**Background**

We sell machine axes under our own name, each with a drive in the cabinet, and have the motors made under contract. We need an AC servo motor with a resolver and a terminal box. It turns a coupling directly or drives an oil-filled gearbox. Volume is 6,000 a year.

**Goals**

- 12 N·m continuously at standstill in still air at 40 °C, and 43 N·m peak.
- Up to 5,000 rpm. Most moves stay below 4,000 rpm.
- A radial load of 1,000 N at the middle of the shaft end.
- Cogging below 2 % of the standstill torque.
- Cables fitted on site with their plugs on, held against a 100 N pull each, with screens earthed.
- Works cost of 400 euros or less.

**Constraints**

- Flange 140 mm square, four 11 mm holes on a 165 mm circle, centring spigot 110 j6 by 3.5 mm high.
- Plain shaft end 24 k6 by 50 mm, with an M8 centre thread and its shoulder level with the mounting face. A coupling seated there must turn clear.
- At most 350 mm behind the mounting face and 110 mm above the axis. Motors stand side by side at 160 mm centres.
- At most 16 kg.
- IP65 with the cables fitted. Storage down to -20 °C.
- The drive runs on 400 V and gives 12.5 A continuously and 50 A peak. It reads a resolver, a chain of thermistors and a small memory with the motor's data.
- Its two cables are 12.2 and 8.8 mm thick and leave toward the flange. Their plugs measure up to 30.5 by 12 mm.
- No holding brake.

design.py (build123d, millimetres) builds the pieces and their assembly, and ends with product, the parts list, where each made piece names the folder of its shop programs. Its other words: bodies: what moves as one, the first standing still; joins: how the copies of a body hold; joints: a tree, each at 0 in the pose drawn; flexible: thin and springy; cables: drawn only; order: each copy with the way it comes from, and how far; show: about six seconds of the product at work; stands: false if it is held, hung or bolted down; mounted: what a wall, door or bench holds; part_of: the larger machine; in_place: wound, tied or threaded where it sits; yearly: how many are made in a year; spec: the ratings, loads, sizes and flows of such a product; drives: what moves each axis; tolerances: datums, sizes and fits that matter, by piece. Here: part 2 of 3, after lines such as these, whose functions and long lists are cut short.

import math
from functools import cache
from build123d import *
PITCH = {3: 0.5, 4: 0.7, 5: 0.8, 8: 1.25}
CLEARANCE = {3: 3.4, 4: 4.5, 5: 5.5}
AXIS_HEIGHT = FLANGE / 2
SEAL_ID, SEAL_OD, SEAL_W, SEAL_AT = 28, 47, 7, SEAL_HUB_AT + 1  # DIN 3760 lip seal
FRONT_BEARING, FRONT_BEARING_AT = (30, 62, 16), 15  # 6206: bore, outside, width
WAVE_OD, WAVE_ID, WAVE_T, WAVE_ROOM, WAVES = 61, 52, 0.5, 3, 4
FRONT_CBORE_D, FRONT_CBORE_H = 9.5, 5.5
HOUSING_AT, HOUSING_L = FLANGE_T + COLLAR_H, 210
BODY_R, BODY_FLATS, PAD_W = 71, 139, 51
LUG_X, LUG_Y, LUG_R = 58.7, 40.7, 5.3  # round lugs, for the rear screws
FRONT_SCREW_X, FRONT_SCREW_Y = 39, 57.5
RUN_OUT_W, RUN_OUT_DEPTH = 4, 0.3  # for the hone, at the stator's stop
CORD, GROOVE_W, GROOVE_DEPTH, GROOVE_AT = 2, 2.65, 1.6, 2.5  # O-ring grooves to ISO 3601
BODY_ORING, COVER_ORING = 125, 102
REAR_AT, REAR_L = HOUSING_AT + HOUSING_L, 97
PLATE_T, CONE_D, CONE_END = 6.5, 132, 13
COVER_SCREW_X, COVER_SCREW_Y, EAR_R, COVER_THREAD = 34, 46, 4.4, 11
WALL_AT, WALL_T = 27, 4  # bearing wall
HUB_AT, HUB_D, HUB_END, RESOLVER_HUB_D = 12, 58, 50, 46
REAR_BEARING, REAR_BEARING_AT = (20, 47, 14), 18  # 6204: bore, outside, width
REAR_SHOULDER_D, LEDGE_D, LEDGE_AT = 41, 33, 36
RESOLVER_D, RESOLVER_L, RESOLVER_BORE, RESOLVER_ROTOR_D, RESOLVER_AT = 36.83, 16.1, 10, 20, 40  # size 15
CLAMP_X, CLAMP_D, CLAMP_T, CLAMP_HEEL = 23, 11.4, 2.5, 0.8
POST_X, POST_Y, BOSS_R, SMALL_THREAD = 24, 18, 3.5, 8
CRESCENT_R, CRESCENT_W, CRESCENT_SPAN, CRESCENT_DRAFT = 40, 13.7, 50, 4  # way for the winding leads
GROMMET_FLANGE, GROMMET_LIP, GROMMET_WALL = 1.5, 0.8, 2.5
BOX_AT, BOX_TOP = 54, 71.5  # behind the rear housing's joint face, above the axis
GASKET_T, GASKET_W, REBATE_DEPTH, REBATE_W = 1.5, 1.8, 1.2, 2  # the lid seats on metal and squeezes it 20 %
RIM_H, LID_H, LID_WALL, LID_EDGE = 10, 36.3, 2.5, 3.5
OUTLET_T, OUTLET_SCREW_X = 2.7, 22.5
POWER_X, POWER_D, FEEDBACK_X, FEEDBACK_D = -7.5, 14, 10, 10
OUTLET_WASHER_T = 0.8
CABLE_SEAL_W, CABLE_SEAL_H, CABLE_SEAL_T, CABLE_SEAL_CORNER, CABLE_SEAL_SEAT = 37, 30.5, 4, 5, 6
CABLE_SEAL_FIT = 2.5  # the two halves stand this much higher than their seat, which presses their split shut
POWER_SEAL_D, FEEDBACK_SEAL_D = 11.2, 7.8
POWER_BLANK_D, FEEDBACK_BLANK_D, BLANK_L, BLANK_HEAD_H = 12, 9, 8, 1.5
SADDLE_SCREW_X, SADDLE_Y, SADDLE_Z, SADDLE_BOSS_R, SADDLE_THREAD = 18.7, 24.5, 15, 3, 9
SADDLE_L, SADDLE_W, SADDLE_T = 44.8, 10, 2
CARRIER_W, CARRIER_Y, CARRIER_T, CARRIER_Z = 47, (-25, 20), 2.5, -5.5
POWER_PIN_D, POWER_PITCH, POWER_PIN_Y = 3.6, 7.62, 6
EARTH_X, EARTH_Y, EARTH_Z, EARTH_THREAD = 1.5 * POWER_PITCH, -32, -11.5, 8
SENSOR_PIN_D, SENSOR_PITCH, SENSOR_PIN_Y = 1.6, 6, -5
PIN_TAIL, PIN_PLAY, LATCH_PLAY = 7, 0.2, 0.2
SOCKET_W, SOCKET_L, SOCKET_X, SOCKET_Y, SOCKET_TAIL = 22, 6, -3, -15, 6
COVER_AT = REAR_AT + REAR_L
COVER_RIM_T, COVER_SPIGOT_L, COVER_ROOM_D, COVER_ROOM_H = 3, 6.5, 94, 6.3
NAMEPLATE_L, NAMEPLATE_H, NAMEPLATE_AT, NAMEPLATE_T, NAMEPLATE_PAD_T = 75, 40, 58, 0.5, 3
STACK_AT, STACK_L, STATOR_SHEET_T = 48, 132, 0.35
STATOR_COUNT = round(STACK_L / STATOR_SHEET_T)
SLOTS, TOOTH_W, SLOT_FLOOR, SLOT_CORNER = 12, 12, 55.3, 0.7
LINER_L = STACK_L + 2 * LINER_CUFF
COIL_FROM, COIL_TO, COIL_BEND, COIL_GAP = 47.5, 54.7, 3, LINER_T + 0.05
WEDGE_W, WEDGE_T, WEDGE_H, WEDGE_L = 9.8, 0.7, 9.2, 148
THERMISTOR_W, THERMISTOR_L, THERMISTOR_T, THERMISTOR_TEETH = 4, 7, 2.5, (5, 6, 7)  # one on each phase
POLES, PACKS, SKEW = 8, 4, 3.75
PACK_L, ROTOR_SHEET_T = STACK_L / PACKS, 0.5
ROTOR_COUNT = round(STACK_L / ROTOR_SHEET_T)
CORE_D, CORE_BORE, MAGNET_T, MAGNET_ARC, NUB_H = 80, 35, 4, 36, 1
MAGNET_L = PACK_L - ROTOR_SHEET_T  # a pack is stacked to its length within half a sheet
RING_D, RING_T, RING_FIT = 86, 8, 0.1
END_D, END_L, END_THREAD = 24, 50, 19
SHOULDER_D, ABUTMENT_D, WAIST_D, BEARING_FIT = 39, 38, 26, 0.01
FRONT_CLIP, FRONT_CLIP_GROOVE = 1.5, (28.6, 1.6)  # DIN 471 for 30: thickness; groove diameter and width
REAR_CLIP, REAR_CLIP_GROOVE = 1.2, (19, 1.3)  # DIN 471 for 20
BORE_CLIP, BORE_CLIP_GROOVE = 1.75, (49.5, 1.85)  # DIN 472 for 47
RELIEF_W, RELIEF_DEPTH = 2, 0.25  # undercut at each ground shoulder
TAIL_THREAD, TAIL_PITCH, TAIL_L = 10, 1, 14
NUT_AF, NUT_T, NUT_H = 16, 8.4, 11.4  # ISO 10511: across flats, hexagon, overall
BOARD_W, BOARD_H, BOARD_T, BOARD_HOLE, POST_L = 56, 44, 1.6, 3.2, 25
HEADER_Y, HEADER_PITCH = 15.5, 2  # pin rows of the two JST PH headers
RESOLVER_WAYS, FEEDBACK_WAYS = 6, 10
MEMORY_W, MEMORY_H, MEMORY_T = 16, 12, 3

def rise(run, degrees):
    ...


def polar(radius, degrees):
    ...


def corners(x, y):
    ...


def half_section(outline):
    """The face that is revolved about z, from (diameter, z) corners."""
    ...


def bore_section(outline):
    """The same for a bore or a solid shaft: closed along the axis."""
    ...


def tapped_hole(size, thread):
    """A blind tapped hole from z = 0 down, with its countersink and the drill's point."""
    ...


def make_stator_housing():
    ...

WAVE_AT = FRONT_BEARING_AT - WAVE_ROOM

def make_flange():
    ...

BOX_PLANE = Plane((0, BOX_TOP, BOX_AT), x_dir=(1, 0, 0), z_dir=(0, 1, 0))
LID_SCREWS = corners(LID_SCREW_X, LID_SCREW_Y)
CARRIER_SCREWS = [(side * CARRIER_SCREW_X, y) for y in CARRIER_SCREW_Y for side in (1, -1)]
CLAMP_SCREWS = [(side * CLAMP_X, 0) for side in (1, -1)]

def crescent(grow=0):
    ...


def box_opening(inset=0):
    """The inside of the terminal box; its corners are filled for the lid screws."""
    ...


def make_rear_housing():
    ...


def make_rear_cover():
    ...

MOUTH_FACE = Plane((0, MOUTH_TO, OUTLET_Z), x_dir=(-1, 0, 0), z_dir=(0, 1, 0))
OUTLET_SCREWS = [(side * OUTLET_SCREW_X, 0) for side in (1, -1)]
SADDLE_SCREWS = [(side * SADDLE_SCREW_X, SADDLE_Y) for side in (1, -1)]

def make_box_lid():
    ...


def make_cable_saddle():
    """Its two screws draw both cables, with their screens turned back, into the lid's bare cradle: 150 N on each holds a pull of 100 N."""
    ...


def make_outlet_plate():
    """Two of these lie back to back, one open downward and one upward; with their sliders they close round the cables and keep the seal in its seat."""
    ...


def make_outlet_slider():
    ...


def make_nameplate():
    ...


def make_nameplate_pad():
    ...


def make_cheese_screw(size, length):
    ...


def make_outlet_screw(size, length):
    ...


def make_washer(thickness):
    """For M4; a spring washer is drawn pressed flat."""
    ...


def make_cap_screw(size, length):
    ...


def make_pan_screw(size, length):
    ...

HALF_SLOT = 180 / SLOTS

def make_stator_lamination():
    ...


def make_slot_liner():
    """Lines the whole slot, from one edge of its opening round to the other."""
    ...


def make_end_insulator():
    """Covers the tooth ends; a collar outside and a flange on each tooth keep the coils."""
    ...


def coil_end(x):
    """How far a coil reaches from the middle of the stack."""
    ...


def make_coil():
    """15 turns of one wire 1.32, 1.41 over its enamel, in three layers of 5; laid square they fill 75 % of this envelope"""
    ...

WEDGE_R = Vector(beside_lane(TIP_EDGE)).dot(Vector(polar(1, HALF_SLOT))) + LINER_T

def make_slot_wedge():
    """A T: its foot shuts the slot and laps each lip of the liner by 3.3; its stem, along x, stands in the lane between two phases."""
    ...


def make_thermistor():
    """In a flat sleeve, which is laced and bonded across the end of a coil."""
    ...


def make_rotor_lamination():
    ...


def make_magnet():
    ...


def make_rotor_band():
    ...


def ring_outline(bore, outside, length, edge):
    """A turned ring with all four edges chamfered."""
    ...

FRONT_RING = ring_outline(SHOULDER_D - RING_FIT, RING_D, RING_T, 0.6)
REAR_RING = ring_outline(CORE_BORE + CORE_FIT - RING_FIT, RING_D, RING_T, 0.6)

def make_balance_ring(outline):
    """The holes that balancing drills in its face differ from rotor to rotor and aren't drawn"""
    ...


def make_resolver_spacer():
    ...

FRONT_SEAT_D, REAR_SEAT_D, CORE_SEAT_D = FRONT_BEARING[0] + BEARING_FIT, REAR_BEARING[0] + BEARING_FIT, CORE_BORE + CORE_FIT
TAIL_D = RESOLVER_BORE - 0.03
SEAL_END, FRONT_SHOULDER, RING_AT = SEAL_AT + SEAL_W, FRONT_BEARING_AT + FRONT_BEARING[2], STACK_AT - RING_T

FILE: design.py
CORE_END = STACK_AT + STACK_L + RING_T + 4  # the rear ring follows the core, whatever its true length
REAR_SEAT_AT, TAIL_AT, NUT_AT = REAR_AT + REAR_BEARING_AT, REAR_AT + LEDGE_AT, REAR_AT + RESOLVER_AT + RESOLVER_L
SHAFT_END = NUT_AT + TAIL_L
# Each half from its end to the shoulder in the middle
SHAFT_FRONT = [
    (END_D - 2, -END_L), (END_D, 1 - END_L), (END_D, 0), (SEAL_ID - 1.4, 0), (SEAL_ID, 1.6), (SEAL_ID, SEAL_END),
    (FRONT_SEAT_D, SEAL_END + 1.5), (FRONT_SEAT_D, FRONT_SHOULDER), (ABUTMENT_D - 1, FRONT_SHOULDER), (ABUTMENT_D, FRONT_SHOULDER + 0.5),
    (ABUTMENT_D, RING_AT - 2), (SHOULDER_D, RING_AT), (SHOULDER_D, STACK_AT - 0.5),
]
SHAFT_REAR = [
    (TAIL_THREAD - 1.4, SHAFT_END), (TAIL_D, SHAFT_END - 0.7), (TAIL_D, TAIL_AT), (REAR_SEAT_D - 1, TAIL_AT), (REAR_SEAT_D, TAIL_AT - 0.8), (REAR_SEAT_D, REAR_SEAT_AT),
    (WAIST_D - 1, REAR_SEAT_AT), (WAIST_D, REAR_SEAT_AT - 0.5), (WAIST_D, CORE_END + 4), (CORE_SEAT_D - 1, CORE_END), (CORE_SEAT_D, CORE_END - 1.5),
    (CORE_SEAT_D, STACK_AT), (SHOULDER_D - 1, STACK_AT), (SHOULDER_D, STACK_AT - 0.5),
]
# Grooves as (root diameter, front edge, width): undercuts and circlips
FRONT_GROOVES = [
    (END_D - 2 * RELIEF_DEPTH, -RELIEF_W, RELIEF_W), (FRONT_CLIP_GROOVE[0], FRONT_BEARING_AT - FRONT_CLIP_GROOVE[1], FRONT_CLIP_GROOVE[1]),
    (FRONT_BEARING[0] - 2 * RELIEF_DEPTH, FRONT_SHOULDER - RELIEF_W, RELIEF_W),
]
REAR_GROOVES = [
    (TAIL_THREAD - 1.6, NUT_AT - RELIEF_W - 0.5, RELIEF_W), (REAR_CLIP_GROOVE[0], REAR_SEAT_AT + REAR_BEARING[2], REAR_CLIP_GROOVE[1]),
    (REAR_BEARING[0] - 2 * RELIEF_DEPTH, REAR_SEAT_AT, RELIEF_W), (CORE_BORE - 2 * RELIEF_DEPTH, STACK_AT, RELIEF_W),
]
FRONT_CENTRE_D, REAR_CENTRE_D = 10, 4  # 60 degree centres


def make_shaft():
    with BuildPart() as shaft:
        revolve(bore_section([*SHAFT_FRONT, *SHAFT_REAR[-2::-1]]), Axis.Z)
        for root, start, width in FRONT_GROOVES + REAR_GROOVES:
            revolve(half_section([(root, start), (SHOULDER_D + 2, start), (SHOULDER_D + 2, start + width), (root, start + width)]), Axis.Z, mode=Mode.SUBTRACT)
        with Locations(Plane.XY.offset(-END_L).rotated((180, 0, 0))):
            add(tapped_hole(8, END_THREAD), mode=Mode.SUBTRACT)
        for d, end, way in ((FRONT_CENTRE_D, -END_L, 1), (REAR_CENTRE_D, SHAFT_END, -1)):
            revolve(half_section([(0, end), (d, end), (0, end + way * rise(d / 2, 60))]), Axis.Z, mode=Mode.SUBTRACT)
    return shaft.part


# ---------------------------------------------------------------- bearings, seals and resolver: bought
def race_d(bearing):
    return bearing[0] + 0.32 * (bearing[1] - bearing[0])


def ball_track(bearing, play=0):
    bore, outside, width = bearing
    with BuildPart() as track, Locations((0, 0, width / 2)):
        Torus((bore + outside) / 4, 0.14 * (outside - bore) + play)
    return track.part


def make_inner_ring(bearing):
    with BuildPart() as ring:
        revolve(half_section(ring_outline(bearing[0], race_d(bearing), bearing[2], 0.5)), Axis.Z)
        add(ball_track(bearing, 0.02), mode=Mode.SUBTRACT)
    return ring.part


def make_outer_ring(bearing):
    """With both seals, which stand back from the faces, and its balls as one ring"""
    bore, outside, width = bearing
    inside, land = race_d(bearing) + 0.6, outside - 0.28 * (outside - bore)
    side = [(inside, 0.3), (land, 0.3), (land, 0), (outside - 1.2, 0), (outside, 0.6)]
    with BuildPart() as ring:
        revolve(half_section([*side, *[(d, width - z) for d, z in reversed(side)]]), Axis.Z)
        add(ball_track(bearing))
    return ring.part


def make_circlip(groove_d, thickness, width, lug, way):
    """way: 1 for a shaft, -1 for a bore."""
    r = groove_d / 2
    with BuildPart() as clip:
        with BuildSketch():
            with Locations((-way * width / 4, 0)):
                Circle(r + way * 0.75 * width)
            if way < 0:
                Circle(r)
                with Locations((width / 4, 0)):
                    Circle(r - 0.75 * width, mode=Mode.SUBTRACT)
            with Locations(*[(r + way * lug / 2, side * (lug / 2 + 1)) for side in (1, -1)]):
                RectangleRounded(lug + (way > 0), lug, 1)
                Circle(1, mode=Mode.SUBTRACT)
            Circle(r, mode=Mode.SUBTRACT if way > 0 else Mode.INTERSECT)
            Rectangle(groove_d, 1.8, align=(Align.MIN, Align.CENTER), mode=Mode.SUBTRACT)
        extrude(amount=thickness)
    return clip.part


def make_wave_washer():
    """Drawn 0.1 into the pocket's floor and the bearing at its crests; 4.2 high when free."""
    swing, steps = (WAVE_ROOM + 0.2 - WAVE_T) / 2, 12 * WAVES

    def rim(d):
        return Edge.make_spline([(*polar(d / 2, 360 * k / steps), swing * (1 + math.cos(2 * math.pi * WAVES * k / steps)) - 0.1) for k in range(steps)], periodic=True)

    with BuildPart() as washer:
        add(Solid.extrude(Face.make_surface_from_curves(rim(WAVE_ID), rim(WAVE_OD)), (0, 0, WAVE_T)))
    return washer.part


def make_shaft_seal():
    """Its lip looks forward, to the oil of a gearbox, and is drawn 0.15 into the shaft."""
    with BuildPart() as seal:
        revolve(half_section([
            (SEAL_OD + 0.1, 0), (SEAL_OD + 0.1, SEAL_W - 0.8), (SEAL_OD - 1, SEAL_W), (SEAL_ID + 1.5, SEAL_W), (SEAL_ID + 2, 4.5), (SEAL_ID - 0.3, 2.2), (SEAL_ID - 0.3, 1.8),
            (SEAL_ID + 2, 0.8), (SEAL_ID + 6, 0.8), (SEAL_ID + 5, SEAL_W - 2), (SEAL_OD - 4, SEAL_W - 2), (SEAL_OD - 4, 0)]), Axis.Z)
    return seal.part


def make_oring(bore):
    with BuildPart() as ring:
        Torus((bore + CORD) / 2, CORD / 2)
    return ring.part


CLAMP_LEVEL = HUB_END + CLAMP_HEEL - RESOLVER_AT  # the servo flange stands proud of the hub


def make_resolver_stator():
    body = 2 * CLAMP_X - CLAMP_D - 0.6
    with BuildPart() as stator:
        revolve(half_section([
            (RESOLVER_ROTOR_D + 0.6, 0), (RESOLVER_D - 0.8, 0), (RESOLVER_D, 0.4), (RESOLVER_D, CLAMP_LEVEL), (body, CLAMP_LEVEL),
            (body, RESOLVER_L), (RESOLVER_ROTOR_D + 0.6, RESOLVER_L)]), Axis.Z)
    return stator.part


def make_resolver_rotor():
    with BuildPart() as rotor:
        revolve(half_section(ring_outline(RESOLVER_BORE, RESOLVER_ROTOR_D, RESOLVER_L, 0.3)), Axis.Z)
    return rotor.part


def make_resolver_clamp():
    """It rocks on its heel, so the screw presses its toe onto the resolver whatever the boss's height."""
    with BuildPart() as clamp:
        with BuildSketch():
            Circle(CLAMP_D / 2)
            with Locations((CLAMP_D / 2 - 1.5, 0)):
                Rectangle(CLAMP_D, CLAMP_D, align=(Align.MIN, Align.CENTER), mode=Mode.SUBTRACT)
            Circle(3.2 / 2, mode=Mode.SUBTRACT)
        extrude(amount=CLAMP_HEEL + CLAMP_T)
        with Locations((2.2, 0)):
            Box(CLAMP_D, CLAMP_D, CLAMP_HEEL, align=(Align.MAX, Align.CENTER, Align.MIN), mode=Mode.SUBTRACT)
    return clamp.part


def make_resolver_nut():
    with BuildPart() as nut:
        with BuildSketch():
            RegularPolygon(NUT_AF / 2, 6, major_radius=False)
        extrude(amount=NUT_T)
        revolve(half_section([(TAIL_THREAD, 0), (NUT_AF, 0), (NUT_AF + 3.4, 1), (NUT_AF + 3.4, NUT_T - 1), (NUT_AF, NUT_T), (TAIL_THREAD, NUT_T)]), Axis.Z, mode=Mode.INTERSECT)
        revolve(half_section([(TAIL_THREAD, NUT_T), (NUT_AF - 1, NUT_T), (NUT_AF - 1, NUT_H - 1.1), (NUT_AF - 3.2, NUT_H), (TAIL_THREAD, NUT_H)]), Axis.Z)
    return nut.part


# ---------------------------------------------------------------- feedback board and terminals
def header_pins(ways):
    return [((k - (ways - 1) / 2) * HEADER_PITCH, 0) for k in range(ways)]


def make_feedback_board():
    with BuildPart() as board:
        with BuildSketch():
            RectangleRounded(BOARD_W, BOARD_H, 3)
            with Locations(*corners(POST_X, POST_Y)):
                Circle(BOARD_HOLE / 2, mode=Mode.SUBTRACT)
        extrude(amount=BOARD_T)
    return board.part


def make_data_memory():
    """It lies between the board's two headers."""
    with BuildPart() as memory:
        Box(MEMORY_W, MEMORY_H, MEMORY_T, align=(Align.CENTER, Align.CENTER, Align.MIN))
    return memory.part


def make_board_post():
    with BuildPart() as post:
        with BuildSketch():
            RegularPolygon(5.5 / 2, 6, major_radius=False)
        extrude(amount=POST_L)
        Cylinder(3 / 2, 6, align=(Align.CENTER, Align.CENTER, Align.MAX))
        with Locations((0, 0, POST_L)):
            Hole(3 / 2, 7)
    return post.part


HEADER_D, HEADER_H, HEADER_BACK, PLUG_OUT = 7.6, 4.8, 1.35, 2  # JST PH, side entry


def make_header(ways):
    """Its mouth looks along y; its row of pins lies on the x axis and isn't drawn"""
    width = (ways + 1) * HEADER_PITCH
    with BuildPart() as header:
        with Locations((0, -HEADER_BACK, 0)):
            Box(width, HEADER_D, HEADER_H, align=(Align.CENTER, Align.MIN, Align.MIN))
        with Locations((0, HEADER_D - HEADER_BACK, 0.6)):
            Box(width - 1.2, 5, HEADER_H - 1.2, align=(Align.CENTER, Align.MAX, Align.MIN), mode=Mode.SUBTRACT)
            Box(2, 5, HEADER_H, align=(Align.CENTER, Align.MAX, Align.MIN), mode=Mode.SUBTRACT)  # keyway
    return header.part


def make_plug(ways):
    with BuildPart() as plug:
        with Locations((0, HEADER_D - HEADER_BACK - 5, 0.6)):
            Box((ways + 1) * HEADER_PITCH - 1.2, 5 + PLUG_OUT, HEADER_H - 1.2, align=(Align.CENTER, Align.MIN, Align.MIN))
            Box(1.8, 5 + PLUG_OUT, HEADER_H - 0.6, align=(Align.CENTER, Align.MIN, Align.MIN))  # key
    return plug.part


POWER_PINS = [((k - 1.5) * POWER_PITCH, POWER_PIN_Y) for k in range(4)]  # U, V, W, earth
SENSOR_PINS = [((k - 0.5) * SENSOR_PITCH, SENSOR_PIN_Y) for k in range(2)]
SHROUD_WALL, POWER_SHROUD_H, SENSOR_SHROUD_H = 1.6, 12, 9
KEY_RIB_L = 6  # ends clear of the lid's wall
EARTH_REACH, PHASE_REACH = 11.5, 9  # the earth makes first and breaks last
CATCH_W, CATCH_OUT, CATCH_H, CATCH_Z = 3.4, 1.2, 3, CARRIER_T + 7
CATCH_Y = POWER_PIN_Y + (POWER_PITCH + SHROUD_WALL) / 2


def catch_windows():
    """The core pins that pass through the plate and form the catches' undersides."""
    with BuildPart() as pins:
        with BuildSketch(), Locations((0, CATCH_Y + CATCH_OUT / 2)), GridLocations(POWER_PITCH, 0, 2, 1):
            Rectangle(CATCH_W + 0.8, CATCH_OUT + 0.8)
        extrude(amount=CATCH_Z, taper=1)
    return pins.part


def make_terminal_carrier():
    """A plate with the keyed shrouds of the power and thermistor sockets and a window for the feedback socket."""
    with BuildPart() as carrier:
        with BuildSketch():
            with Locations((0, sum(CARRIER_Y) / 2)):
                RectangleRounded(CARRIER_W, CARRIER_Y[1] - CARRIER_Y[0], 4)
            with Locations((SOCKET_X, SOCKET_Y)):
                Rectangle(SOCKET_W + 0.2, SOCKET_L + 0.2, mode=Mode.SUBTRACT)
            for spots, d in ((CARRIER_SCREWS, CLEARANCE[3]), (POWER_PINS, POWER_PIN_D + PIN_PLAY), (SENSOR_PINS, SENSOR_PIN_D + PIN_PLAY)):
                with Locations(*spots):
                    Circle(d / 2, mode=Mode.SUBTRACT)
        extrude(amount=CARRIER_T)
        for pins, pitch, height in ((POWER_PINS, POWER_PITCH, POWER_SHROUD_H), (SENSOR_PINS, SENSOR_PITCH, SENSOR_SHROUD_H)):
            cell = pitch - SHROUD_WALL
            with BuildSketch(Plane.XY.offset(CARRIER_T)), Locations((0, pins[0][1])):
                RectangleRounded(len(pins) * pitch + SHROUD_WALL, pitch + SHROUD_WALL, 1.5)
            extrude(amount=height, taper=1)
            fillet(carrier.edges(Select.LAST).group_by(Axis.Z)[0], 0.6)
            with BuildSketch(Plane.XY.offset(CARRIER_T)):
                with Locations(*pins[:-1]):
                    RectangleRounded(cell, cell, 0.8)
                with Locations(pins[-1]):
                    Circle(cell / 2)  # the round cell keys the plug
            extrude(amount=height, taper=-1, mode=Mode.SUBTRACT)
        # a rib stops a plug that is offered one pitch aside
        with BuildSketch(Plane.XY.offset(CARRIER_T)), Locations((-2 * POWER_PITCH - 0.1, POWER_PIN_Y)):
            RectangleRounded(KEY_RIB_L, SHROUD_WALL, 0.5, align=(Align.MAX, Align.CENTER))
        extrude(amount=POWER_SHROUD_H, taper=1)
        # two catches for the power plug's latch
        for x, _ in POWER_PINS[1:3]:
            with BuildSketch(Plane.YZ.offset(x)), Locations((CATCH_Y, CATCH_Z)):
                Polygon((-0.3, 0), (CATCH_OUT, 0), (CATCH_OUT, 0.5), (-0.3, CATCH_H), align=None)
            extrude(amount=CATCH_W / 2, both=True)
        add(catch_windows(), mode=Mode.SUBTRACT)
        # partitions between the bare crimp barrels
        with BuildSketch(), Locations((0, POWER_PIN_Y)), GridLocations(POWER_PITCH, 0, len(POWER_PINS) - 1, 1):
            SlotOverall(12, SHROUD_WALL, rotation=90)
        extrude(amount=-PIN_TAIL - 1, taper=1)
        fillet(carrier.edges(Select.LAST).group_by(Axis.Z)[-1], 0.5)
    return carrier.part


def make_contact(d, reach):
    """A crimp contact: its barrel stops under the carrier at z = 0, and two lances spring out above it."""
    tip, root, top = d / 2 + 0.45, d / 2 - 0.1, CARRIER_T + LATCH_PLAY
    with BuildPart() as contact:
        revolve(bore_section([(d + 1.2, -PIN_TAIL), (d + 1.2, 0), (d, 0), (d, CARRIER_T + reach - 1), (d / 2, CARRIER_T + reach)]), Axis.Z)
        with BuildSketch(Plane.XZ):
            Polygon((tip, top), (root, top + 3), (root - 0.15, top + 3), (tip - 0.15, top), align=None)
            mirror(about=Plane.YZ)
        extrude(amount=d / 4, both=True)
    return contact.part


def make_feedback_socket():
    """A snap-in panel socket; its flange lies on z = 0."""
    with BuildPart() as socket:
        Box(SOCKET_W, SOCKET_L, CARRIER_T + SOCKET_TAIL, align=(Align.CENTER, Align.CENTER, Align.MAX))
        Box(SOCKET_W + 3, SOCKET_L + 2.4, 8, align=(Align.CENTER, Align.CENTER, Align.MIN))
        with BuildSketch(Plane.XY.offset(8)):
            Rectangle(SOCKET_W, SOCKET_L)
            with Locations((0, SOCKET_L / 2)):
                Rectangle(3, 4)  # keyway
        extrude(amount=-6.5, mode=Mode.SUBTRACT)
        with BuildSketch(Plane.XY.offset(1.5)), GridLocations(4, 2.6, FEEDBACK_WAYS // 2, 2):
            Rectangle(0.64, 0.64)
        extrude(amount=5.5)
        with BuildSketch(Plane.XZ):
            barb = [(SOCKET_W / 2 + 0.6, -CARRIER_T - LATCH_PLAY), (SOCKET_W / 2, -CARRIER_T - 3)]
            Polygon(*barb, *[(-x, z) for x, z in reversed(barb)], align=None)
        extrude(amount=1.5, both=True)
    return socket.part


LUG_T, LUG_L, LUG_BARREL, WASHER_T = 0.8, 12, 4.4, 0.5


def make_earth_lug():
    """A ring terminal for M4, its barrel toward -y."""
    with BuildPart() as lug:
        with BuildSketch():
            Circle(4)
            Rectangle(LUG_BARREL, LUG_L - 1, align=(Align.CENTER, Align.MAX))
            Circle(4.3 / 2, mode=Mode.SUBTRACT)
        extrude(amount=LUG_T)
        with BuildSketch(Plane.XZ.offset(LUG_L - 6)), Locations((0, LUG_BARREL / 2 - 0.1)):
            Circle(LUG_BARREL / 2 - 0.05)
        extrude(amount=6)
    return lug.part


def make_lead_grommet():
    """Lines the crescent from the front, z = 0; the winding's leads pass its window with their contacts on."""
    waist = -rise(WALL_T, CRESCENT_DRAFT)
    with BuildPart() as grommet:
        extrude(crescent(GROMMET_FLANGE), -GROMMET_FLANGE)
        extrude(crescent(), WALL_T, taper=CRESCENT_DRAFT)
        extrude(Plane.XY.offset(WALL_T) * crescent(waist + GROMMET_LIP), 2, taper=30)
        extrude(Plane.XY.offset(-GROMMET_FLANGE) * crescent(-GROMMET_WALL), GROMMET_FLANGE + WALL_T + 2, taper=-1, mode=Mode.SUBTRACT)
    return grommet.part


def make_lid_gasket():
    """Self-adhesive; it stays in the lid and runs inside the screws."""
    with BuildPart() as gasket:
        with BuildSketch():
            add(box_opening())
            offset(amount=GASKET_W)
            add(box_opening(), mode=Mode.SUBTRACT)
        extrude(amount=GASKET_T)
    return gasket.part


def make_cable_seal():
    """One of two like halves that are laid round the cables. With them in, its tapered seat squeezes it 18 to 21 % across and is 78 % full."""
    with BuildPart() as seal:
        with BuildSketch():
            RectangleRounded(CABLE_SEAL_W, CABLE_SEAL_H + CABLE_SEAL_FIT, CABLE_SEAL_CORNER)
            with Locations((POWER_X, 0)):
                Circle(POWER_SEAL_D / 2, mode=Mode.SUBTRACT)
            with Locations((FEEDBACK_X, 0)):
                Circle(FEEDBACK_SEAL_D / 2, mode=Mode.SUBTRACT)
            split(bisect_by=Plane.XZ, keep=Keep.BOTTOM)
        extrude(amount=CABLE_SEAL_T)
    return seal.part


def make_blank(d):
    """Shuts a hole of the seal until its cable is fitted; its head lies on z = 0, behind the outlet plates."""
    with BuildPart() as blank:
        revolve(bore_section([(d - 1.6, -BLANK_L), (d, 1.5 - BLANK_L), (d, 0), (d + 3, 0), (d + 3, BLANK_HEAD_H)]), Axis.Z)
    return blank.part


# ---------------------------------------------------------------- places
MOTOR = Location((0, 0, AXIS_HEIGHT), (90, 0, 0))  # the shaft end points along +y
FLIP = Rot(180, 0, 0)


def station(s, x=0, y=0, turn=0):
    return MOTOR * Location((x, y, s), turn)


BOX = station(REAR_AT) * BOX_PLANE.location
OUTLET = BOX * MOUTH_FACE.location * Pos(0, 0, OUTLET_T)
CABLE_SEAL = BOX * MOUTH_FACE.location * Pos(0, 0, CABLE_SEAL_T / 2 - CABLE_SEAL_SEAT)
CARRIER = BOX * Pos(0, 0, CARRIER_Z)
EARTH = BOX * Pos(EARTH_X, EARTH_Y, EARTH_Z)
SIDE = Plane((-BODY_FLATS / 2, -NAMEPLATE_AT, AXIS_HEIGHT), x_dir=(0, -1, 0), z_dir=(-1, 0, 0)).location
STACK_MIDDLE, STACK_END = STACK_AT + STACK_L / 2, STACK_AT + STACK_L
BOARD_AT = REAR_AT + HUB_END + POST_L
FEEDBACK_HEADER = station(BOARD_AT + BOARD_T, 0, HEADER_Y)
RESOLVER_HEADER = station(BOARD_AT + BOARD_T, 0, -HEADER_Y, 180)
TEETH = [k * 2 * HALF_SLOT for k in range(SLOTS)]
PACK_SHEETS = ROTOR_COUNT // PACKS
THERMISTOR_R = (COIL_FROM + COIL_TO) / 2
THERMISTOR_AT = STACK_MIDDLE + coil_end(THERMISTOR_R)
MAGNET_ANGLES = [[p * SKEW + k * 360 / POLES for k in range(POLES)] for p in range(PACKS)]
ORING_AT = GROOVE_AT + GROOVE_W / 2

if __name__ == "__main__":
    stator_lamination, rotor_lamination, magnet, coil = make_stator_lamination(), make_rotor_lamination(), make_magnet(), make_coil()
    liner, wedge, insulator, thermistor = make_slot_liner(), make_slot_wedge(), make_end_insulator(), make_thermistor()
    outlet_plate, outlet_slider, cable_seal, clamp, post = make_outlet_plate(), make_outlet_slider(), make_cable_seal(), make_resolver_clamp(), make_board_post()
    power_contact, sensor_contact, body_oring = make_contact(POWER_PIN_D, PHASE_REACH), make_contact(SENSOR_PIN_D, SENSOR_SHROUD_H - 1), make_oring(BODY_ORING)
    flange_screw, housing_screw, cover_screw, lid_screw = make_cap_screw(5, 20), make_cheese_screw(5, 20), make_cheese_screw(4, 12), make_cheese_screw(4, 20)
    small_screw, board_screw, saddle_screw = make_pan_screw(3, 8), make_pan_screw(3, 6), make_pan_screw(3, 10)
    outlet_screw, outlet_washer = make_outlet_screw(4, 12), make_washer(OUTLET_WASHER_T)

    assembly = Compound(children=[
        station(HOUSING_AT) * make_stator_housing(),  # Stator housing-1
        station(0) * make_flange(),  # Flange-1
        station(REAR_AT) * make_rear_housing(),  # Rear housing-1
        station(COVER_AT) * make_rear_cover(),  # Rear cover-1
        *[station(FRONT_CBORE_H, x, y) * FLIP * flange_screw for x, y in corners(FRONT_SCREW_X, FRONT_SCREW_Y)],  # Flange screw
        *[station(REAR_AT + PLATE_T, x, y) * housing_screw for x, y in corners(LUG_X, LUG_Y)],  # Housing screw
        *[station(COVER_AT + COVER_RIM_T, x, y) * cover_screw for x, y in corners(COVER_SCREW_X, COVER_SCREW_Y)],  # Cover screw
        *[station(s) * body_oring for s in (HOUSING_AT + ORING_AT, REAR_AT - ORING_AT)],  # Housing O-ring
        station(COVER_AT - ORING_AT) * make_oring(COVER_ORING),  # Cover O-ring-1
        SIDE * make_nameplate_pad(),  # Nameplate pad-1
        SIDE * Pos(0, 0, NAMEPLATE_PAD_T) * make_nameplate(),  # Nameplate-1
        *[station(STACK_AT + k * STATOR_SHEET_T) * stator_lamination for k in range(STATOR_COUNT)],  # Stator lamination
        *[station(STACK_MIDDLE - LINER_L / 2, turn=a) * liner for a in TEETH],  # Slot liner
        *[place * insulator for place in (station(STACK_AT) * FLIP, station(STACK_AT + STATOR_COUNT * STATOR_SHEET_T))],  # End insulator
        *[station(STACK_MIDDLE, turn=a) * coil for a in TEETH],  # Coil
        *[station(STACK_MIDDLE - WEDGE_L / 2, turn=a + HALF_SLOT) * Pos(WEDGE_R, 0) * wedge for a in TEETH],  # Slot wedge
        *[station(THERMISTOR_AT, turn=TEETH[k]) * Pos(THERMISTOR_R, 0) * Rot(0, -HALF_SLOT, 0) * thermistor for k in THERMISTOR_TEETH],  # Thermistor
        station(0) * make_shaft(),  # Shaft-1
        station(RING_AT) * make_balance_ring(FRONT_RING),  # Front balance ring-1
        station(STACK_END) * make_balance_ring(REAR_RING),  # Rear balance ring-1
        *[station(STACK_AT + k * ROTOR_SHEET_T, turn=k // PACK_SHEETS * SKEW) * rotor_lamination for k in range(ROTOR_COUNT)],  # Rotor lamination
        *[station(STACK_AT + (p + 0.5) * PACK_L - MAGNET_L / 2, turn=a) * magnet for p, angles in enumerate(MAGNET_ANGLES) for a in angles],  # Magnet
        station(STACK_AT) * make_rotor_band(),  # Rotor band-1
        station(FRONT_BEARING_AT) * make_inner_ring(FRONT_BEARING),  # Front bearing inner-1
        station(FRONT_BEARING_AT) * make_outer_ring(FRONT_BEARING),  # Front bearing outer-1
        station(REAR_SEAT_AT) * make_inner_ring(REAR_BEARING),  # Rear bearing inner-1
        station(REAR_SEAT_AT) * make_outer_ring(REAR_BEARING),  # Rear bearing outer-1
        station(FRONT_BEARING_AT - FRONT_CLIP) * make_circlip(FRONT_CLIP_GROOVE[0], FRONT_CLIP, 3.5, 4.5, 1),  # Front circlip-1
        station(REAR_SEAT_AT + REAR_BEARING[2]) * make_circlip(REAR_CLIP_GROOVE[0], REAR_CLIP, 2.6, 3.6, 1),  # Rear circlip-1
        station(REAR_SEAT_AT - BORE_CLIP, turn=-90) * make_circlip(BORE_CLIP_GROOVE[0], BORE_CLIP, 4.4, 6.4, -1),  # Bore circlip-1
        station(WAVE_AT) * make_wave_washer(),  # Wave washer-1
        station(SEAL_AT) * make_shaft_seal(),  # Shaft seal-1
        station(REAR_AT + WALL_AT) * make_lead_grommet(),  # Lead grommet-1
        station(TAIL_AT) * make_resolver_spacer(),  # Resolver spacer-1
        station(REAR_AT + RESOLVER_AT) * make_resolver_rotor(),  # Resolver rotor-1
        station(REAR_AT + RESOLVER_AT) * make_resolver_stator(),  # Resolver stator-1
        station(NUT_AT) * make_resolver_nut(),  # Resolver nut-1
        *[station(REAR_AT + HUB_END, x, y, turn) * clamp for (x, y), turn in zip(CLAMP_SCREWS, (0, 180))],  # Resolver clamp
        *[station(REAR_AT + HUB_END + CLAMP_HEEL + CLAMP_T, x, y) * small_screw for x, y in CLAMP_SCREWS],  # Clamp screw
        *[station(REAR_AT + HUB_END, x, y) * post for x, y in corners(POST_X, POST_Y)],  # Board post
        station(BOARD_AT) * make_feedback_board(),  # Feedback board-1
        *[station(BOARD_AT + BOARD_T, x, y) * board_screw for x, y in corners(POST_X, POST_Y)],  # Board screw
        RESOLVER_HEADER * make_header(RESOLVER_WAYS),  # Resolver header-1
        RESOLVER_HEADER * make_plug(RESOLVER_WAYS),  # Resolver plug-1
        FEEDBACK_HEADER * make_header(FEEDBACK_WAYS),  # Feedback header-1
        FEEDBACK_HEADER * make_plug(FEEDBACK_WAYS),  # Feedback plug-1
        station(BOARD_AT + BOARD_T) * make_data_memory(),  # Data memory-1
        CARRIER * make_terminal_carrier(),  # Terminal carrier-1
        *[CARRIER * Pos(x, y) * power_contact for x, y in POWER_PINS[:3]],  # Power contact
        CARRIER * Pos(*POWER_PINS[3]) * make_contact(POWER_PIN_D, EARTH_REACH),  # Earth contact-1
        *[CARRIER * Pos(x, y) * sensor_contact for x, y in SENSOR_PINS],  # Sensor contact
        CARRIER * Pos(SOCKET_X, SOCKET_Y, CARRIER_T) * make_feedback_socket(),  # Feedback socket-1
        *[CARRIER * Pos(x, y, CARRIER_T) * small_screw for x, y in CARRIER_SCREWS],  # Carrier screw
        EARTH * Rot(0, 0, 180) * make_earth_lug(),  # Earth lug-1
        EARTH * Pos(0, 0, LUG_T) * make_washer(WASHER_T),  # Earth washer-1
        EARTH * Pos(0, 0, LUG_T + WASHER_T) * make_pan_screw(4, 8),  # Earth screw-1
        BOX * Pos(0, 0, (REBATE_DEPTH - GASKET_T) / 2) * make_lid_gasket(),  # Lid gasket-1
        BOX * make_box_lid(),  # Box lid-1
        *[BOX * Pos(x, y, RIM_H) * lid_screw for x, y in LID_SCREWS],  # Lid screw
        BOX * Pos(0, SADDLE_Y, SADDLE_Z - SADDLE_T) * make_cable_saddle(),  # Cable saddle-1
        *[BOX * Pos(x, y, SADDLE_Z - SADDLE_T) * FLIP * saddle_screw for x, y in SADDLE_SCREWS],  # Saddle screw
        *[CABLE_SEAL * side * Pos(0, 0, -CABLE_SEAL_T / 2) * cable_seal for side in (FLIP, Location())],  # Cable seal
        CABLE_SEAL * Pos(POWER_X, 0, CABLE_SEAL_T / 2) * make_blank(POWER_BLANK_D),  # Power blank-1

        CABLE_SEAL * Pos(FEEDBACK_X, 0, CABLE_SEAL_T / 2) * make_blank(FEEDBACK_BLANK_D),  # Feedback blank-1
        *[OUTLET * side * outlet_plate for side in (FLIP, Location())],  # Outlet plate
        *[OUTLET * side * outlet_slider for side in (FLIP, Location())],  # Outlet slider
        *[OUTLET * Pos(x, y, OUTLET_T) * outlet_washer for x, y in OUTLET_SCREWS],  # Outlet washer
        *[OUTLET * Pos(x, y, OUTLET_T + OUTLET_WASHER_T) * outlet_screw for x, y in OUTLET_SCREWS],  # Outlet screw
    ])


# ---------------------------------------------------------------- product
FRONT, REAR, UP, DOWN, LEFT = [0, 1, 0], [0, -1, 0], [0, 0, 1], [0, 0, -1], [-1, 0, 0]
PAINT, BLACK_STEEL, BLACK_PLASTIC = "#333236 paint", "blackened steel", "#333236 plastic"


def copies(name, count, first=1):
    return [f"{name}-{k}" for k in range(first, first + count)]


def put(names, way, travel):
    return {"put": [names] if isinstance(names, str) else names, "from": way, "travel": travel}


def screw_thread(size, length):
    return {"male": True, "d": size, "pitch": PITCH[size], "from": [0, 0, 0], "to": [0, 0, -length]}


def cheese_screw(size, length):
    return {"bought": f"ISO 14580 M{size}x{length} hexalobular cheese head screw", "material": "steel", "finish": BLACK_STEEL, "threads": [screw_thread(size, length)]}


def lead(d, finish, *points):
    """A cable on the frame through (x, y, station, direction) in the motor's coordinates."""
    return {"d": d, "finish": finish, "through": [["frame", [x, -s, y + AXIS_HEIGHT], [u, -w, v]] for x, y, s, (u, v, w) in points]}


BACK, FORTH, RISE, SINK = (0, 0, 1), (0, 0, -1), (0, 1, 0), (0, -1, 0)
PHASES = [(2, 48.5, "brown rubber"), (3, 51.5, "black rubber"), (4, 54.3, "grey rubber")]  # first tooth, radius of its links, sleeve
LINK_AT, STAR_AT, COIL_SIDE = STACK_END + 21, STACK_END + 28, 5
WALL_MIDDLE, CARRIER_LEVEL = REAR_AT + WALL_AT + WALL_T / 2, BOX_TOP + CARRIER_Z
# Service loops behind the bearing wall let the wired carrier be lifted 40 out of the box.
LEAD_D, LOOP_R, LOOP_Y = 3.2, 10, 38
SENSOR_LEAD_D, SENSOR_WAY, SENSOR_LOOP_R, SENSOR_LOOP_PITCH, SENSOR_LINK_R = 1.2, (-15, 35), 7, 4, 59
FEEDBACK_LOOP_R, FEEDBACK_LOOP_PITCH = 11, 5


def on_coil(radius, angle, way):
    return *polar(radius, angle), STACK_MIDDLE + coil_end(radius) - 0.5, way


def link(finish, start, end, level):
    """A sleeved link behind the coil ends, from one (radius, angle) round to another."""
    (r0, a0), (r1, a1) = start, end
    way, bow = math.copysign(1, a1 - a0), 11
    steps = max(round((abs(a1 - a0) - 2 * bow) / 20), 1)
    round_it = [(r0 + (r1 - r0) * k / steps, a0 + way * bow + (a1 - a0 - 2 * way * bow) * k / steps) for k in range(steps + 1)]
    return lead(2.2, finish, on_coil(r0, a0, BACK), *[(*polar(r, a), level, (*polar(way, a + 90), 0)) for r, a in round_it], on_coil(r1, a1, FORTH))


def box_station(y):
    return REAR_AT + BOX_AT - y


coil_links = [
    link(finish, (radius, (tooth + 3 * k) * 2 * HALF_SLOT + COIL_SIDE), (radius, (tooth + 3 * k + 3) * 2 * HALF_SLOT - COIL_SIDE), LINK_AT)
    for tooth, radius, finish in PHASES for k in range(3)
]
star_links = [
    link("blue rubber", (PHASES[0][1], -2 * HALF_SLOT + COIL_SIDE), (PHASES[0][1], COIL_SIDE), LINK_AT),
    link("blue rubber", (PHASES[2][1] - 2.8, 2 * HALF_SLOT + COIL_SIDE + 2), (PHASES[1][1], COIL_SIDE), STAR_AT),
]


def loop(x0, x1, y, s, radius, start, end):
    """Points of a bend about (y, station s) that moves from x0 to x1; angles count from the rear toward the top."""
    steps, way = math.ceil(abs(end - start) / 45), math.copysign(1, end - start)
    angles = [start + (end - start) * k / steps for k in range(steps + 1)]
    drift = (x1 - x0) / (radius * math.radians(abs(end - start)))
    return [(x0 + (x1 - x0) * k / steps, y + polar(radius, a)[1], s + polar(radius, a)[0], (drift, polar(way, a)[0], -polar(way, a)[1])) for k, a in enumerate(angles)]


def phase_lead(tooth, radius, finish, x, y):
    """From a coil's end through the grommet, once round its loop, and up into the contact's barrel."""
    angle, way_x = tooth * 2 * HALF_SLOT - COIL_SIDE, x + POWER_PITCH / 2
    return lead(LEAD_D, finish, on_coil(radius, angle, BACK), (*polar(radius, angle), LINK_AT + 4, BACK),
                *[(way_x, CRESCENT_R, WALL_MIDDLE + s, BACK) for s in (-4, 4)],
                *loop(way_x, x, LOOP_Y, box_station(y) + LOOP_R, LOOP_R, 90, -180), (x, CARRIER_LEVEL - PIN_TAIL, box_station(y), RISE))


def on_thermistor(tooth, side, way):
    """Both wires leave a sleeve's outer end; way is 1 outward and -1 inward."""
    angle = TEETH[tooth] + side
    return *polar(THERMISTOR_R + THERMISTOR_L / 2 - 0.5, angle), THERMISTOR_AT + 2.2, (*polar(way, angle), 0)


def sensor_lead(tooth, side, pin):
    """From an end of the thermistors' chain through the grommet, once round its loop, and over the phase leads to its contact."""
    angle, (x, y) = TEETH[tooth] + side, pin
    way_x, way_y, s = SENSOR_WAY[0] - 0.8 * side, SENSOR_WAY[1], box_station(y)
    half_way = (angle + math.degrees(math.atan2(way_y, way_x))) / 2
    return lead(SENSOR_LEAD_D, "white rubber", on_thermistor(tooth, side, 1), (*polar(SENSOR_LINK_R, angle), LINK_AT, BACK),
                (*polar(CRESCENT_R + 6, half_way), REAR_AT + 3, (*polar(0.6, half_way - 110), 0.8)),
                *[(way_x, way_y, WALL_MIDDLE + k, BACK) for k in (-6, 6)],
                *loop(way_x, way_x - SENSOR_LOOP_PITCH, way_y, s + SENSOR_LOOP_R, SENSOR_LOOP_R, 90, -180),
                (-10, LOOP_Y + LOOP_R + 3.5 + 0.8 * side, s, (1, 0.3, 0)), (x, CARRIER_LEVEL - PIN_TAIL, s, RISE))


phase_leads = [phase_lead(*phase, *pin) for phase, pin in zip(PHASES, POWER_PINS[2::-1])]
# From the lug the earth lead dives through the floor's window and comes up into the contact's barrel.
LUG_END, LUG_LEVEL, EARTH_AT = box_station(EARTH_Y + LUG_L), BOX_TOP + EARTH_Z + LUG_BARREL / 2, box_station(POWER_PIN_Y)
DIVE = math.degrees(math.acos((LUG_END - EARTH_AT - LOOP_R) / (2 * LOOP_R)))
earth_lead = lead(LEAD_D, "green rubber", *loop(EARTH_X, EARTH_X, LUG_LEVEL - LOOP_R, LUG_END, LOOP_R, 90, 180 + DIVE),
                  *loop(EARTH_X, EARTH_X, LUG_LEVEL - LOOP_R - polar(2 * LOOP_R, DIVE)[1], EARTH_AT + LOOP_R, LOOP_R, DIVE, -180)[1:],
                  (EARTH_X, CARRIER_LEVEL - PIN_TAIL, EARTH_AT, RISE))
sensor_links = [
    lead(SENSOR_LEAD_D, "white rubber", on_thermistor(k, 1, 1),
         *[(*polar(SENSOR_LINK_R, TEETH[k] + a), THERMISTOR_AT + 3, (*polar(1, TEETH[k] + a + 90), 0)) for a in (6, 24)], on_thermistor(k + 1, -1, -1))
    for k in THERMISTOR_TEETH[:-1]
]
sensor_leads = [sensor_lead(THERMISTOR_TEETH[0], -1, SENSOR_PINS[1]), sensor_lead(THERMISTOR_TEETH[-1], 1, SENSOR_PINS[0])]
PLUG_END, PLUG_LEVEL = HEADER_Y + HEADER_D - HEADER_BACK + PLUG_OUT, BOARD_AT + BOARD_T + HEADER_H / 2
resolver_lead = lead(3, "black rubber", (0, 1.5 - RESOLVER_D / 2, NUT_AT - 3, SINK), (0, -30, NUT_AT - 3, SINK),
                     (0, -41, (NUT_AT - 3 + PLUG_LEVEL) / 2, BACK), (0, -30, PLUG_LEVEL, RISE), (0, -PLUG_END, PLUG_LEVEL, RISE))
feedback_loop = [
    (FEEDBACK_LOOP_R - polar(FEEDBACK_LOOP_R, a)[0], LOOP_Y + polar(FEEDBACK_LOOP_R, a)[1], PLUG_LEVEL - FEEDBACK_LOOP_PITCH * a / 360,
     (*polar(1, 90 - a), -FEEDBACK_LOOP_PITCH / (math.tau * FEEDBACK_LOOP_R)))
    for a in range(0, 361, 45)
]
feedback_lead = lead(3.5, "grey rubber", (0, PLUG_END, PLUG_LEVEL, RISE), *feedback_loop, (SOCKET_X, CARRIER_LEVEL - SOCKET_TAIL, box_station(SOCKET_Y), RISE))

STATOR_SHEETS, ROTOR_SHEETS, MAGNETS = copies("Stator lamination", STATOR_COUNT), copies("Rotor lamination", ROTOR_COUNT), copies("Magnet", POLES * PACKS)
ROTOR_PACKS = [ROTOR_SHEETS[p * PACK_SHEETS:(p + 1) * PACK_SHEETS] for p in range(PACKS)]
COILS, LINERS, WEDGES = copies("Coil", SLOTS), copies("Slot liner", SLOTS), copies("Slot wedge", SLOTS)
THERMISTORS, RINGS, BLANKS = copies("Thermistor", len(THERMISTOR_TEETH)), ["Front balance ring-1", "Rear balance ring-1"], ["Power blank-1", "Feedback blank-1"]
CONTACTS = [*copies("Power contact", 3), "Earth contact-1", *copies("Sensor contact", 2)]
RESOLVER = "frameless resolver size 15, 1 pole pair, 5 V 4 kHz"
FRONT_BEARING_TYPE = "ball bearing 6206-2RS C3, 30x62x16, seals and grease for 150 C"
REAR_BEARING_TYPE = "ball bearing 6204-2RS C3, 20x47x14, seals and grease for 150 C"

product = {
    "name": "AC servo motor, 12 Nm",
    "yearly": 6000,
    "pieces": {
        "Stator housing": {"folder": "stator_housing", "material": "aluminium 6063-T6", "finish": PAINT},
        "Flange": {"folder": "flange", "material": "aluminium A380", "finish": PAINT},
        "Rear housing": {"folder": "rear_housing", "material": "aluminium A380", "finish": PAINT},
        "Rear cover": {"folder": "rear_cover", "material": "aluminium A380", "finish": PAINT},
        "Box lid": {"folder": "box_lid", "material": "aluminium A380", "finish": PAINT},
        "Outlet plate": {"folder": "outlet_plate", "material": "PA6-GF30", "finish": BLACK_PLASTIC},
        "Outlet slider": {"folder": "outlet_slider", "material": "PA6-GF30", "finish": BLACK_PLASTIC},
        "Cable saddle": {"folder": "cable_saddle", "material": "structural steel S355", "finish": "zinc steel"},
        "Cable seal": {"folder": "cable_seal", "material": "silicone", "finish": "#7a2418 rubber"},
        "Lead grommet": {"folder": "lead_grommet", "material": "silicone", "finish": "#7a2418 rubber"},
        "Lid gasket": {"folder": "lid_gasket", "material": "rubber NBR", "finish": "black rubber"},
        "Terminal carrier": {"folder": "terminal_carrier", "material": "PA6-GF30 V0", "finish": "grey plastic"},
        "Nameplate": {"folder": "nameplate", "material": "aluminium 1050-H14", "finish": "#8e8d92 anodised"},
        "Nameplate pad": {"folder": "nameplate_pad", "material": "rubber EPDM", "finish": "black rubber"},
        "Stator lamination": {"folder": "stator_lamination", "material": "electrical steel M270-35A", "finish": "steel"},
        "Rotor lamination": {"folder": "rotor_lamination", "material": "electrical steel M400-50A", "finish": "steel"},
        "Slot liner": {"folder": "slot_liner", "material": "PPSU", "finish": "#d8b777 plastic", "flexible": True},
        "Slot wedge": {"folder": "slot_wedge", "material": "PPSU", "finish": "#d8b777 plastic", "flexible": True},
        "End insulator": {"folder": "end_insulator", "material": "PPS-GF40", "finish": "#d9cfae plastic"},
        "Shaft": {"folder": "shaft", "material": "steel C45", "finish": "steel",
                  "threads": [{"male": True, "d": TAIL_THREAD, "pitch": TAIL_PITCH, "from": [0, 0, NUT_AT - 0.5], "to": [0, 0, SHAFT_END]}]},
        "Front balance ring": {"folder": "front_balance_ring", "material": "aluminium 6061-T6", "finish": "aluminium"},
        "Rear balance ring": {"folder": "rear_balance_ring", "material": "aluminium 6061-T6", "finish": "aluminium"},
        "Resolver spacer": {"folder": "resolver_spacer", "material": "stainless steel 303", "finish": "stainless steel"},
        "Feedback board": {"folder": "feedback_board", "material": "FR4", "finish": "green plastic"},
        "Coil": {"bought": "enamelled copper winding wire 1.32, grade 2, class F, 15 turns", "material": "copper", "finish": "copper", "grams": 57},
        "Magnet": {"bought": "NdFeB arc magnet N38UH, 88 x 80 x 32.5, 36 degrees", "material": "neodymium", "finish": "nickel", "grams": 25},
        "Rotor band": {"bought": "glass-fibre banding tape, two opposed layers", "material": "glass fibre", "finish": "#c9b06a plastic", "grams": 20},
        "Thermistor": {"bought": "PTC thermistor 140 C, sleeved, of a triplet to DIN 44082", "material": "epoxy", "finish": "blue plastic", "grams": 0.2},
        "Front bearing inner": {"bought": FRONT_BEARING_TYPE, "material": "bearing steel", "finish": "steel", "grams": 65},
        "Front bearing outer": {"bought": FRONT_BEARING_TYPE, "material": "bearing steel", "finish": "steel", "grams": 135},
        "Rear bearing inner": {"bought": REAR_BEARING_TYPE, "material": "bearing steel", "finish": "steel"},
        "Rear bearing outer": {"bought": REAR_BEARING_TYPE, "material": "bearing steel", "finish": "steel"},
        "Front circlip": {"bought": "circlip DIN 471 30x1.5", "material": "spring steel", "finish": BLACK_STEEL, "flexible": True},
        "Rear circlip": {"bought": "circlip DIN 471 20x1.2", "material": "spring steel", "finish": BLACK_STEEL, "flexible": True},
        "Bore circlip": {"bought": "circlip DIN 472 47x1.75", "material": "spring steel", "finish": BLACK_STEEL, "flexible": True},
        "Wave washer": {"bought": "bearing preload wave washer 61x52x0.5, 4.2 high", "material": "spring steel", "finish": BLACK_STEEL, "flexible": True},
        "Shaft seal": {"bought": "radial shaft seal DIN 3760 A 28x47x7 FKM", "material": "rubber FKM", "finish": "brown rubber", "grams": 14},
        "Housing O-ring": {"bought": f"ORING {BODY_ORING}x{CORD}", "material": "rubber NBR"},
        "Cover O-ring": {"bought": f"ORING {COVER_ORING}x{CORD}", "material": "rubber NBR"},
        "Resolver stator": {"bought": RESOLVER, "material": "steel", "finish": "steel", "grams": 65},
        "Resolver rotor": {"bought": RESOLVER, "material": "steel", "finish": "copper", "grams": 25},
        "Resolver clamp": {"bought": "servo mount clamp for M3", "material": "stainless steel", "finish": "stainless steel"},
        "Resolver nut": {"bought": f"ISO10511 M{TAIL_THREAD}x{TAIL_PITCH}"},
        "Board post": {"bought": f"hexagon spacer M3x{POST_L}, male and female", "material": "brass", "finish": "brass",
                       "threads": [screw_thread(3, 6), {"male": False, "d": 3, "pitch": PITCH[3], "from": [0, 0, POST_L], "to": [0, 0, POST_L - 7]}]},
        "Resolver header": {"bought": "JST S6B-PH-K-S header, 6 poles, 2 A", "material": "PA6", "finish": "white plastic", "grams": 0.4},
        "Resolver plug": {"bought": "JST PHR-6 plug, 6 poles, 2 A", "material": "PA6", "finish": "white plastic", "grams": 0.4},
        "Feedback header": {"bought": "JST S10B-PH-K-S header, 10 poles, 2 A", "material": "PA6", "finish": "white plastic", "grams": 0.6},
        "Feedback plug": {"bought": "JST PHR-10 plug, 10 poles, 2 A", "material": "PA6", "finish": "white plastic", "grams": 0.6},
        "Data memory": {"bought": "motor data memory module to suit the drive, 10 V, two-wire bus", "material": "epoxy", "finish": BLACK_PLASTIC, "grams": 1},
        "Feedback socket": {"bought": "snap-in panel socket, 10 poles, keyed, 3 A", "material": "PA6", "finish": "green plastic", "grams": 3},
        "Power contact": {"bought": "snap-in crimp contact pin 3.6, terminal for 630 V 60 A", "material": "brass", "finish": "silver"},
        "Earth contact": {"bought": "snap-in crimp contact pin 3.6, leading earth terminal for 60 A", "material": "brass", "finish": "silver"},
        "Sensor contact": {"bought": "snap-in crimp contact pin 1.6, terminal for 10 A", "material": "brass", "finish": "gold"},
        "Power blank": {"bought": f"blanking plug {POWER_BLANK_D} for cable glands", "material": "PA6", "finish": "#7a2418 plastic"},
        "Feedback blank": {"bought": f"blanking plug {FEEDBACK_BLANK_D} for cable glands", "material": "PA6", "finish": "#7a2418 plastic"},
        "Earth lug": {"bought": "ring terminal DIN 46234 4-2.5", "material": "copper", "finish": "tin"},
        "Earth washer": {"bought": "DIN137 M4"},
        "Earth screw": {"bought": "ISO7045 M4x8"},
        "Flange screw": {"bought": "ISO4762 M5x20", "finish": BLACK_STEEL},
        "Housing screw": cheese_screw(5, 20),
        "Cover screw": cheese_screw(4, 12),
        "Lid screw": cheese_screw(4, 20),
        "Outlet screw": {"bought": "ISO 14583 M4x12 hexalobular pan head screw", "material": "steel", "finish": BLACK_STEEL, "threads": [screw_thread(4, 12)]},
        "Outlet washer": {"bought": "ISO7089 M4", "finish": BLACK_STEEL},
        "Saddle screw": {"bought": "ISO7045 M3x10"},
        "Clamp screw": {"bought": "ISO7045 M3x8"},
        "Carrier screw": {"bought": "ISO7045 M3x8"},
        "Board screw": {"bought": "ISO7045 M3x6"},
    },
    "bodies": {
        "frame": ["Stator housing-1"],
        "rotor": ["Shaft-1", *RINGS, *ROTOR_SHEETS, *MAGNETS, "Rotor band-1", "Front bearing inner-1", "Rear bearing inner-1",
                  "Front circlip-1", "Rear circlip-1", "Resolver spacer-1", "Resolver rotor-1", "Resolver nut-1"],
    },
    "joins": [
        # Every screw and post but those of the earth, lid, saddle and outlet also has medium-strength thread locker, which isn't listed
        # The laminations carry a self-bonding varnish and are baked into the stator's stack and the rotor's four packs.
        *[[a, b, "glue"] for stack in (STATOR_SHEETS, *ROTOR_PACKS) for a, b in zip(stack, stack[1:])],
        # The housing is shrunk onto every sheet of the stator behind the run-out groove.
        *[[sheet, "Stator housing-1", "press"] for sheet in STATOR_SHEETS[int(RUN_OUT_W / STATOR_SHEET_T):]],
        *[[sheet, "Shaft-1", "press"] for sheet in ROTOR_SHEETS[ROTOR_COUNT // 16::ROTOR_COUNT // 8]],
        *[[liner, STATOR_SHEETS[STATOR_COUNT // 2], "glue"] for liner in LINERS],
        ["End insulator-1", STATOR_SHEETS[0], "glue"], ["End insulator-2", STATOR_SHEETS[-1], "glue"],
        *[[liner, other, "glue"] for coil, liner, wedge in zip(COILS, LINERS, WEDGES) for other in (coil, wedge)],
        *[[thermistor, COILS[tooth], "glue"] for thermistor, tooth in zip(THERMISTORS, THERMISTOR_TEETH)],
        *[[magnet, ROTOR_SHEETS[k // POLES * PACK_SHEETS + PACK_SHEETS // 2], "glue"] for k, magnet in enumerate(MAGNETS)],
        *[["Rotor band-1", magnet, "glue"] for magnet in MAGNETS],
        *[[piece, "Shaft-1", "press"] for piece in (*RINGS, "Front bearing inner-1", "Rear bearing inner-1")],
        ["Shaft seal-1", "Flange-1", "press"],
        *[[pin, "Terminal carrier-1", "snap"] for pin in CONTACTS],
        ["Feedback socket-1", "Terminal carrier-1", "snap"],
        *[[f"{name} header-1", "Feedback board-1", "solder"] for name in ("Resolver", "Feedback")],
        ["Data memory-1", "Feedback board-1", "solder"],
        # The plugs hold by their contacts' friction and a small detent, and pull out by hand
        *[[f"{name} plug-1", f"{name} header-1", "press"] for name in ("Resolver", "Feedback")],
        ["Lid gasket-1", "Box lid-1", "glue"], ["Nameplate pad-1", "Stator housing-1", "glue"], ["Nameplate-1", "Nameplate pad-1", "glue"],
    ],
    "joints": [{"name": "shaft", "type": "hinge", "on": "frame", "moves": "rotor", "at": [0, -FRONT_BEARING_AT, AXIS_HEIGHT], "axis": [0, 1, 0]}],
    # A phase has 0.25 ohm cold. At 12 N m the winding loses 121 W; in still air of 40 C the housing then runs near 90 C and the winding near 115 C.
    "drives": [{"joint": "shaft", "by": ["Coil-1", "Magnet-1"], "rated": 12, "peak": 43, "speed": 30000, "brake": False}],
    # Supplies, all from the drive in its cabinet, which also holds the fuses and the stop circuit; its two cables, not drawn, plug in under the lid:
    #   three phases from a link of up to 700 V, 12.5 A and 50 A peak: power contacts 3, 2, 1, leads of 2.5 mm2, four coils in series a phase, star point;
    #   earth: the leading earth contact, a lead of 2.5 mm2 and the earth screw; the cables' screens lie under the saddle;
    #   thermistors, 5 V and 1 mA: the two sensor contacts, two leads, and three sensors in series on the rear coil ends, one on each phase;
    #   resolver, 5 V 4 kHz 50 mA, sine and cosine back: feedback socket, ten-core lead, board, six-core lead in twisted pairs;
    #   motor data memory, 10 V and 10 mA with a two-wire bus: the same ten-core lead.
    # The earth reaches lid, cover, housing and flange through their bare, screwed joint faces.
    # The links are laced to the coil ends and the resolver's cores twisted, which isn't drawn
    "cables": [*phase_leads, *coil_links, *star_links, earth_lead, *sensor_leads, *sensor_links, resolver_lead, feedback_lead],
    "order": [
        {"put": ["Stator housing-1"]},
        {"group": "stator", "steps": [
            {"put": STATOR_SHEETS[:1]},
            *[put(sheet, REAR, 10) for sheet in STATOR_SHEETS[1:]],
            put(LINERS, REAR, 140), put("End insulator-1", FRONT, 15), put("End insulator-2", REAR, 15),
            *[{"put": [coil], "in_place": "wound"} for coil in COILS],
            # The winding is then connected and laced, its leads get their contacts, and it is trickled with resin, cured and flash-tested.
            put(WEDGES, REAR, 160), put(THERMISTORS, REAR, 15),
        ]},
        # The housing is heated to 170 C, which opens its seat by 0.45, and the stator drops onto its stop, leads toward the box within 5 degrees.
        put("@stator", REAR, 205),
        # All O-rings go in greased.
        {"group": "rear end", "steps": [
            {"put": ["Rear housing-1"]}, put("Lead grommet-1", FRONT, 45),
            put(["Rear bearing inner-1", "Rear bearing outer-1"], FRONT, 50), put("Bore circlip-1", FRONT, 35), put("Housing O-ring-2", FRONT, 15),
        ]},
        # The leads pass the grommet's window and rise into the box while the stator is still empty.
        put("@rear end", REAR, 40), put(copies("Housing screw", 4), REAR, 30),
        *[{"group": f"pack {p}", "steps": [{"put": pack[:1]}, *[put(sheet, REAR, 10) for sheet in pack[1:]]]} for p, pack in enumerate(ROTOR_PACKS, 1)],
        {"group": "rotor", "steps": [
            {"put": ["Shaft-1"]},
            # Pins of the press tool, in the lightening holes, give each pack its turn; a pack takes about 30 kN.
            *[put(f"@pack {p}", REAR, 255) for p in range(1, PACKS + 1)],
            put("Front balance ring-1", FRONT, 105), put("Rear balance ring-1", REAR, 120),
            *[put(magnet, [polar(1, a)[0], 0, polar(1, a)[1]], 15) for magnet, a in zip(MAGNETS, sum(MAGNET_ANGLES, []))],
            {"put": ["Rotor band-1"], "in_place": "wound"},
            # The magnets come unmagnetised; a fixture magnetises the banded rotor, its rows north and south in turn.
            # The rotor is now balanced in two planes to G2.5, 14 g mm in each, by drilling its rings.
            put(["Front bearing inner-1", "Front bearing outer-1"], FRONT, 90), put("Front circlip-1", FRONT, 70),
        ]},
        # Against the magnets' pull the rotor goes in between two centres of the press; the rear one reaches through the bearing, whose inner ring a sleeve backs.
        put("@rotor", FRONT, 290), put("Rear circlip-1", REAR, 70),
        {"group": "front end", "steps": [{"put": ["Flange-1"]}, put("Housing O-ring-1", REAR, 25), put("Wave washer-1", REAR, 30)]},
        put("@front end", FRONT, 90),
        put(copies("Flange screw", 4), FRONT, 30), put("Shaft seal-1", FRONT, 65),
        put("Resolver spacer-1", REAR, 70), put(["Resolver stator-1", "Resolver rotor-1"], REAR, 65), put("Resolver nut-1", REAR, 50),
        # Direct current in two phases holds the rotor while the resolver's stator is turned to zero and clamped.
        put(copies("Resolver clamp", 2), REAR, 55), put(copies("Clamp screw", 2), REAR, 60), put(copies("Board post", 4), REAR, 60),
        {"group": "board", "steps": [{"put": ["Feedback board-1"]}, put(["Resolver header-1", "Feedback header-1", "Data memory-1"], REAR, 10)]},
        put("@board", REAR, 35), put(copies("Board screw", 4), REAR, 35), put("Resolver plug-1", DOWN, 10),
        # The carrier is wired above the box, at the ends of the service loops; the feedback lead drops through its window, plug first.
        put("Earth lug-1", UP, 20), put("Earth washer-1", UP, 20), put("Earth screw-1", UP, 25),
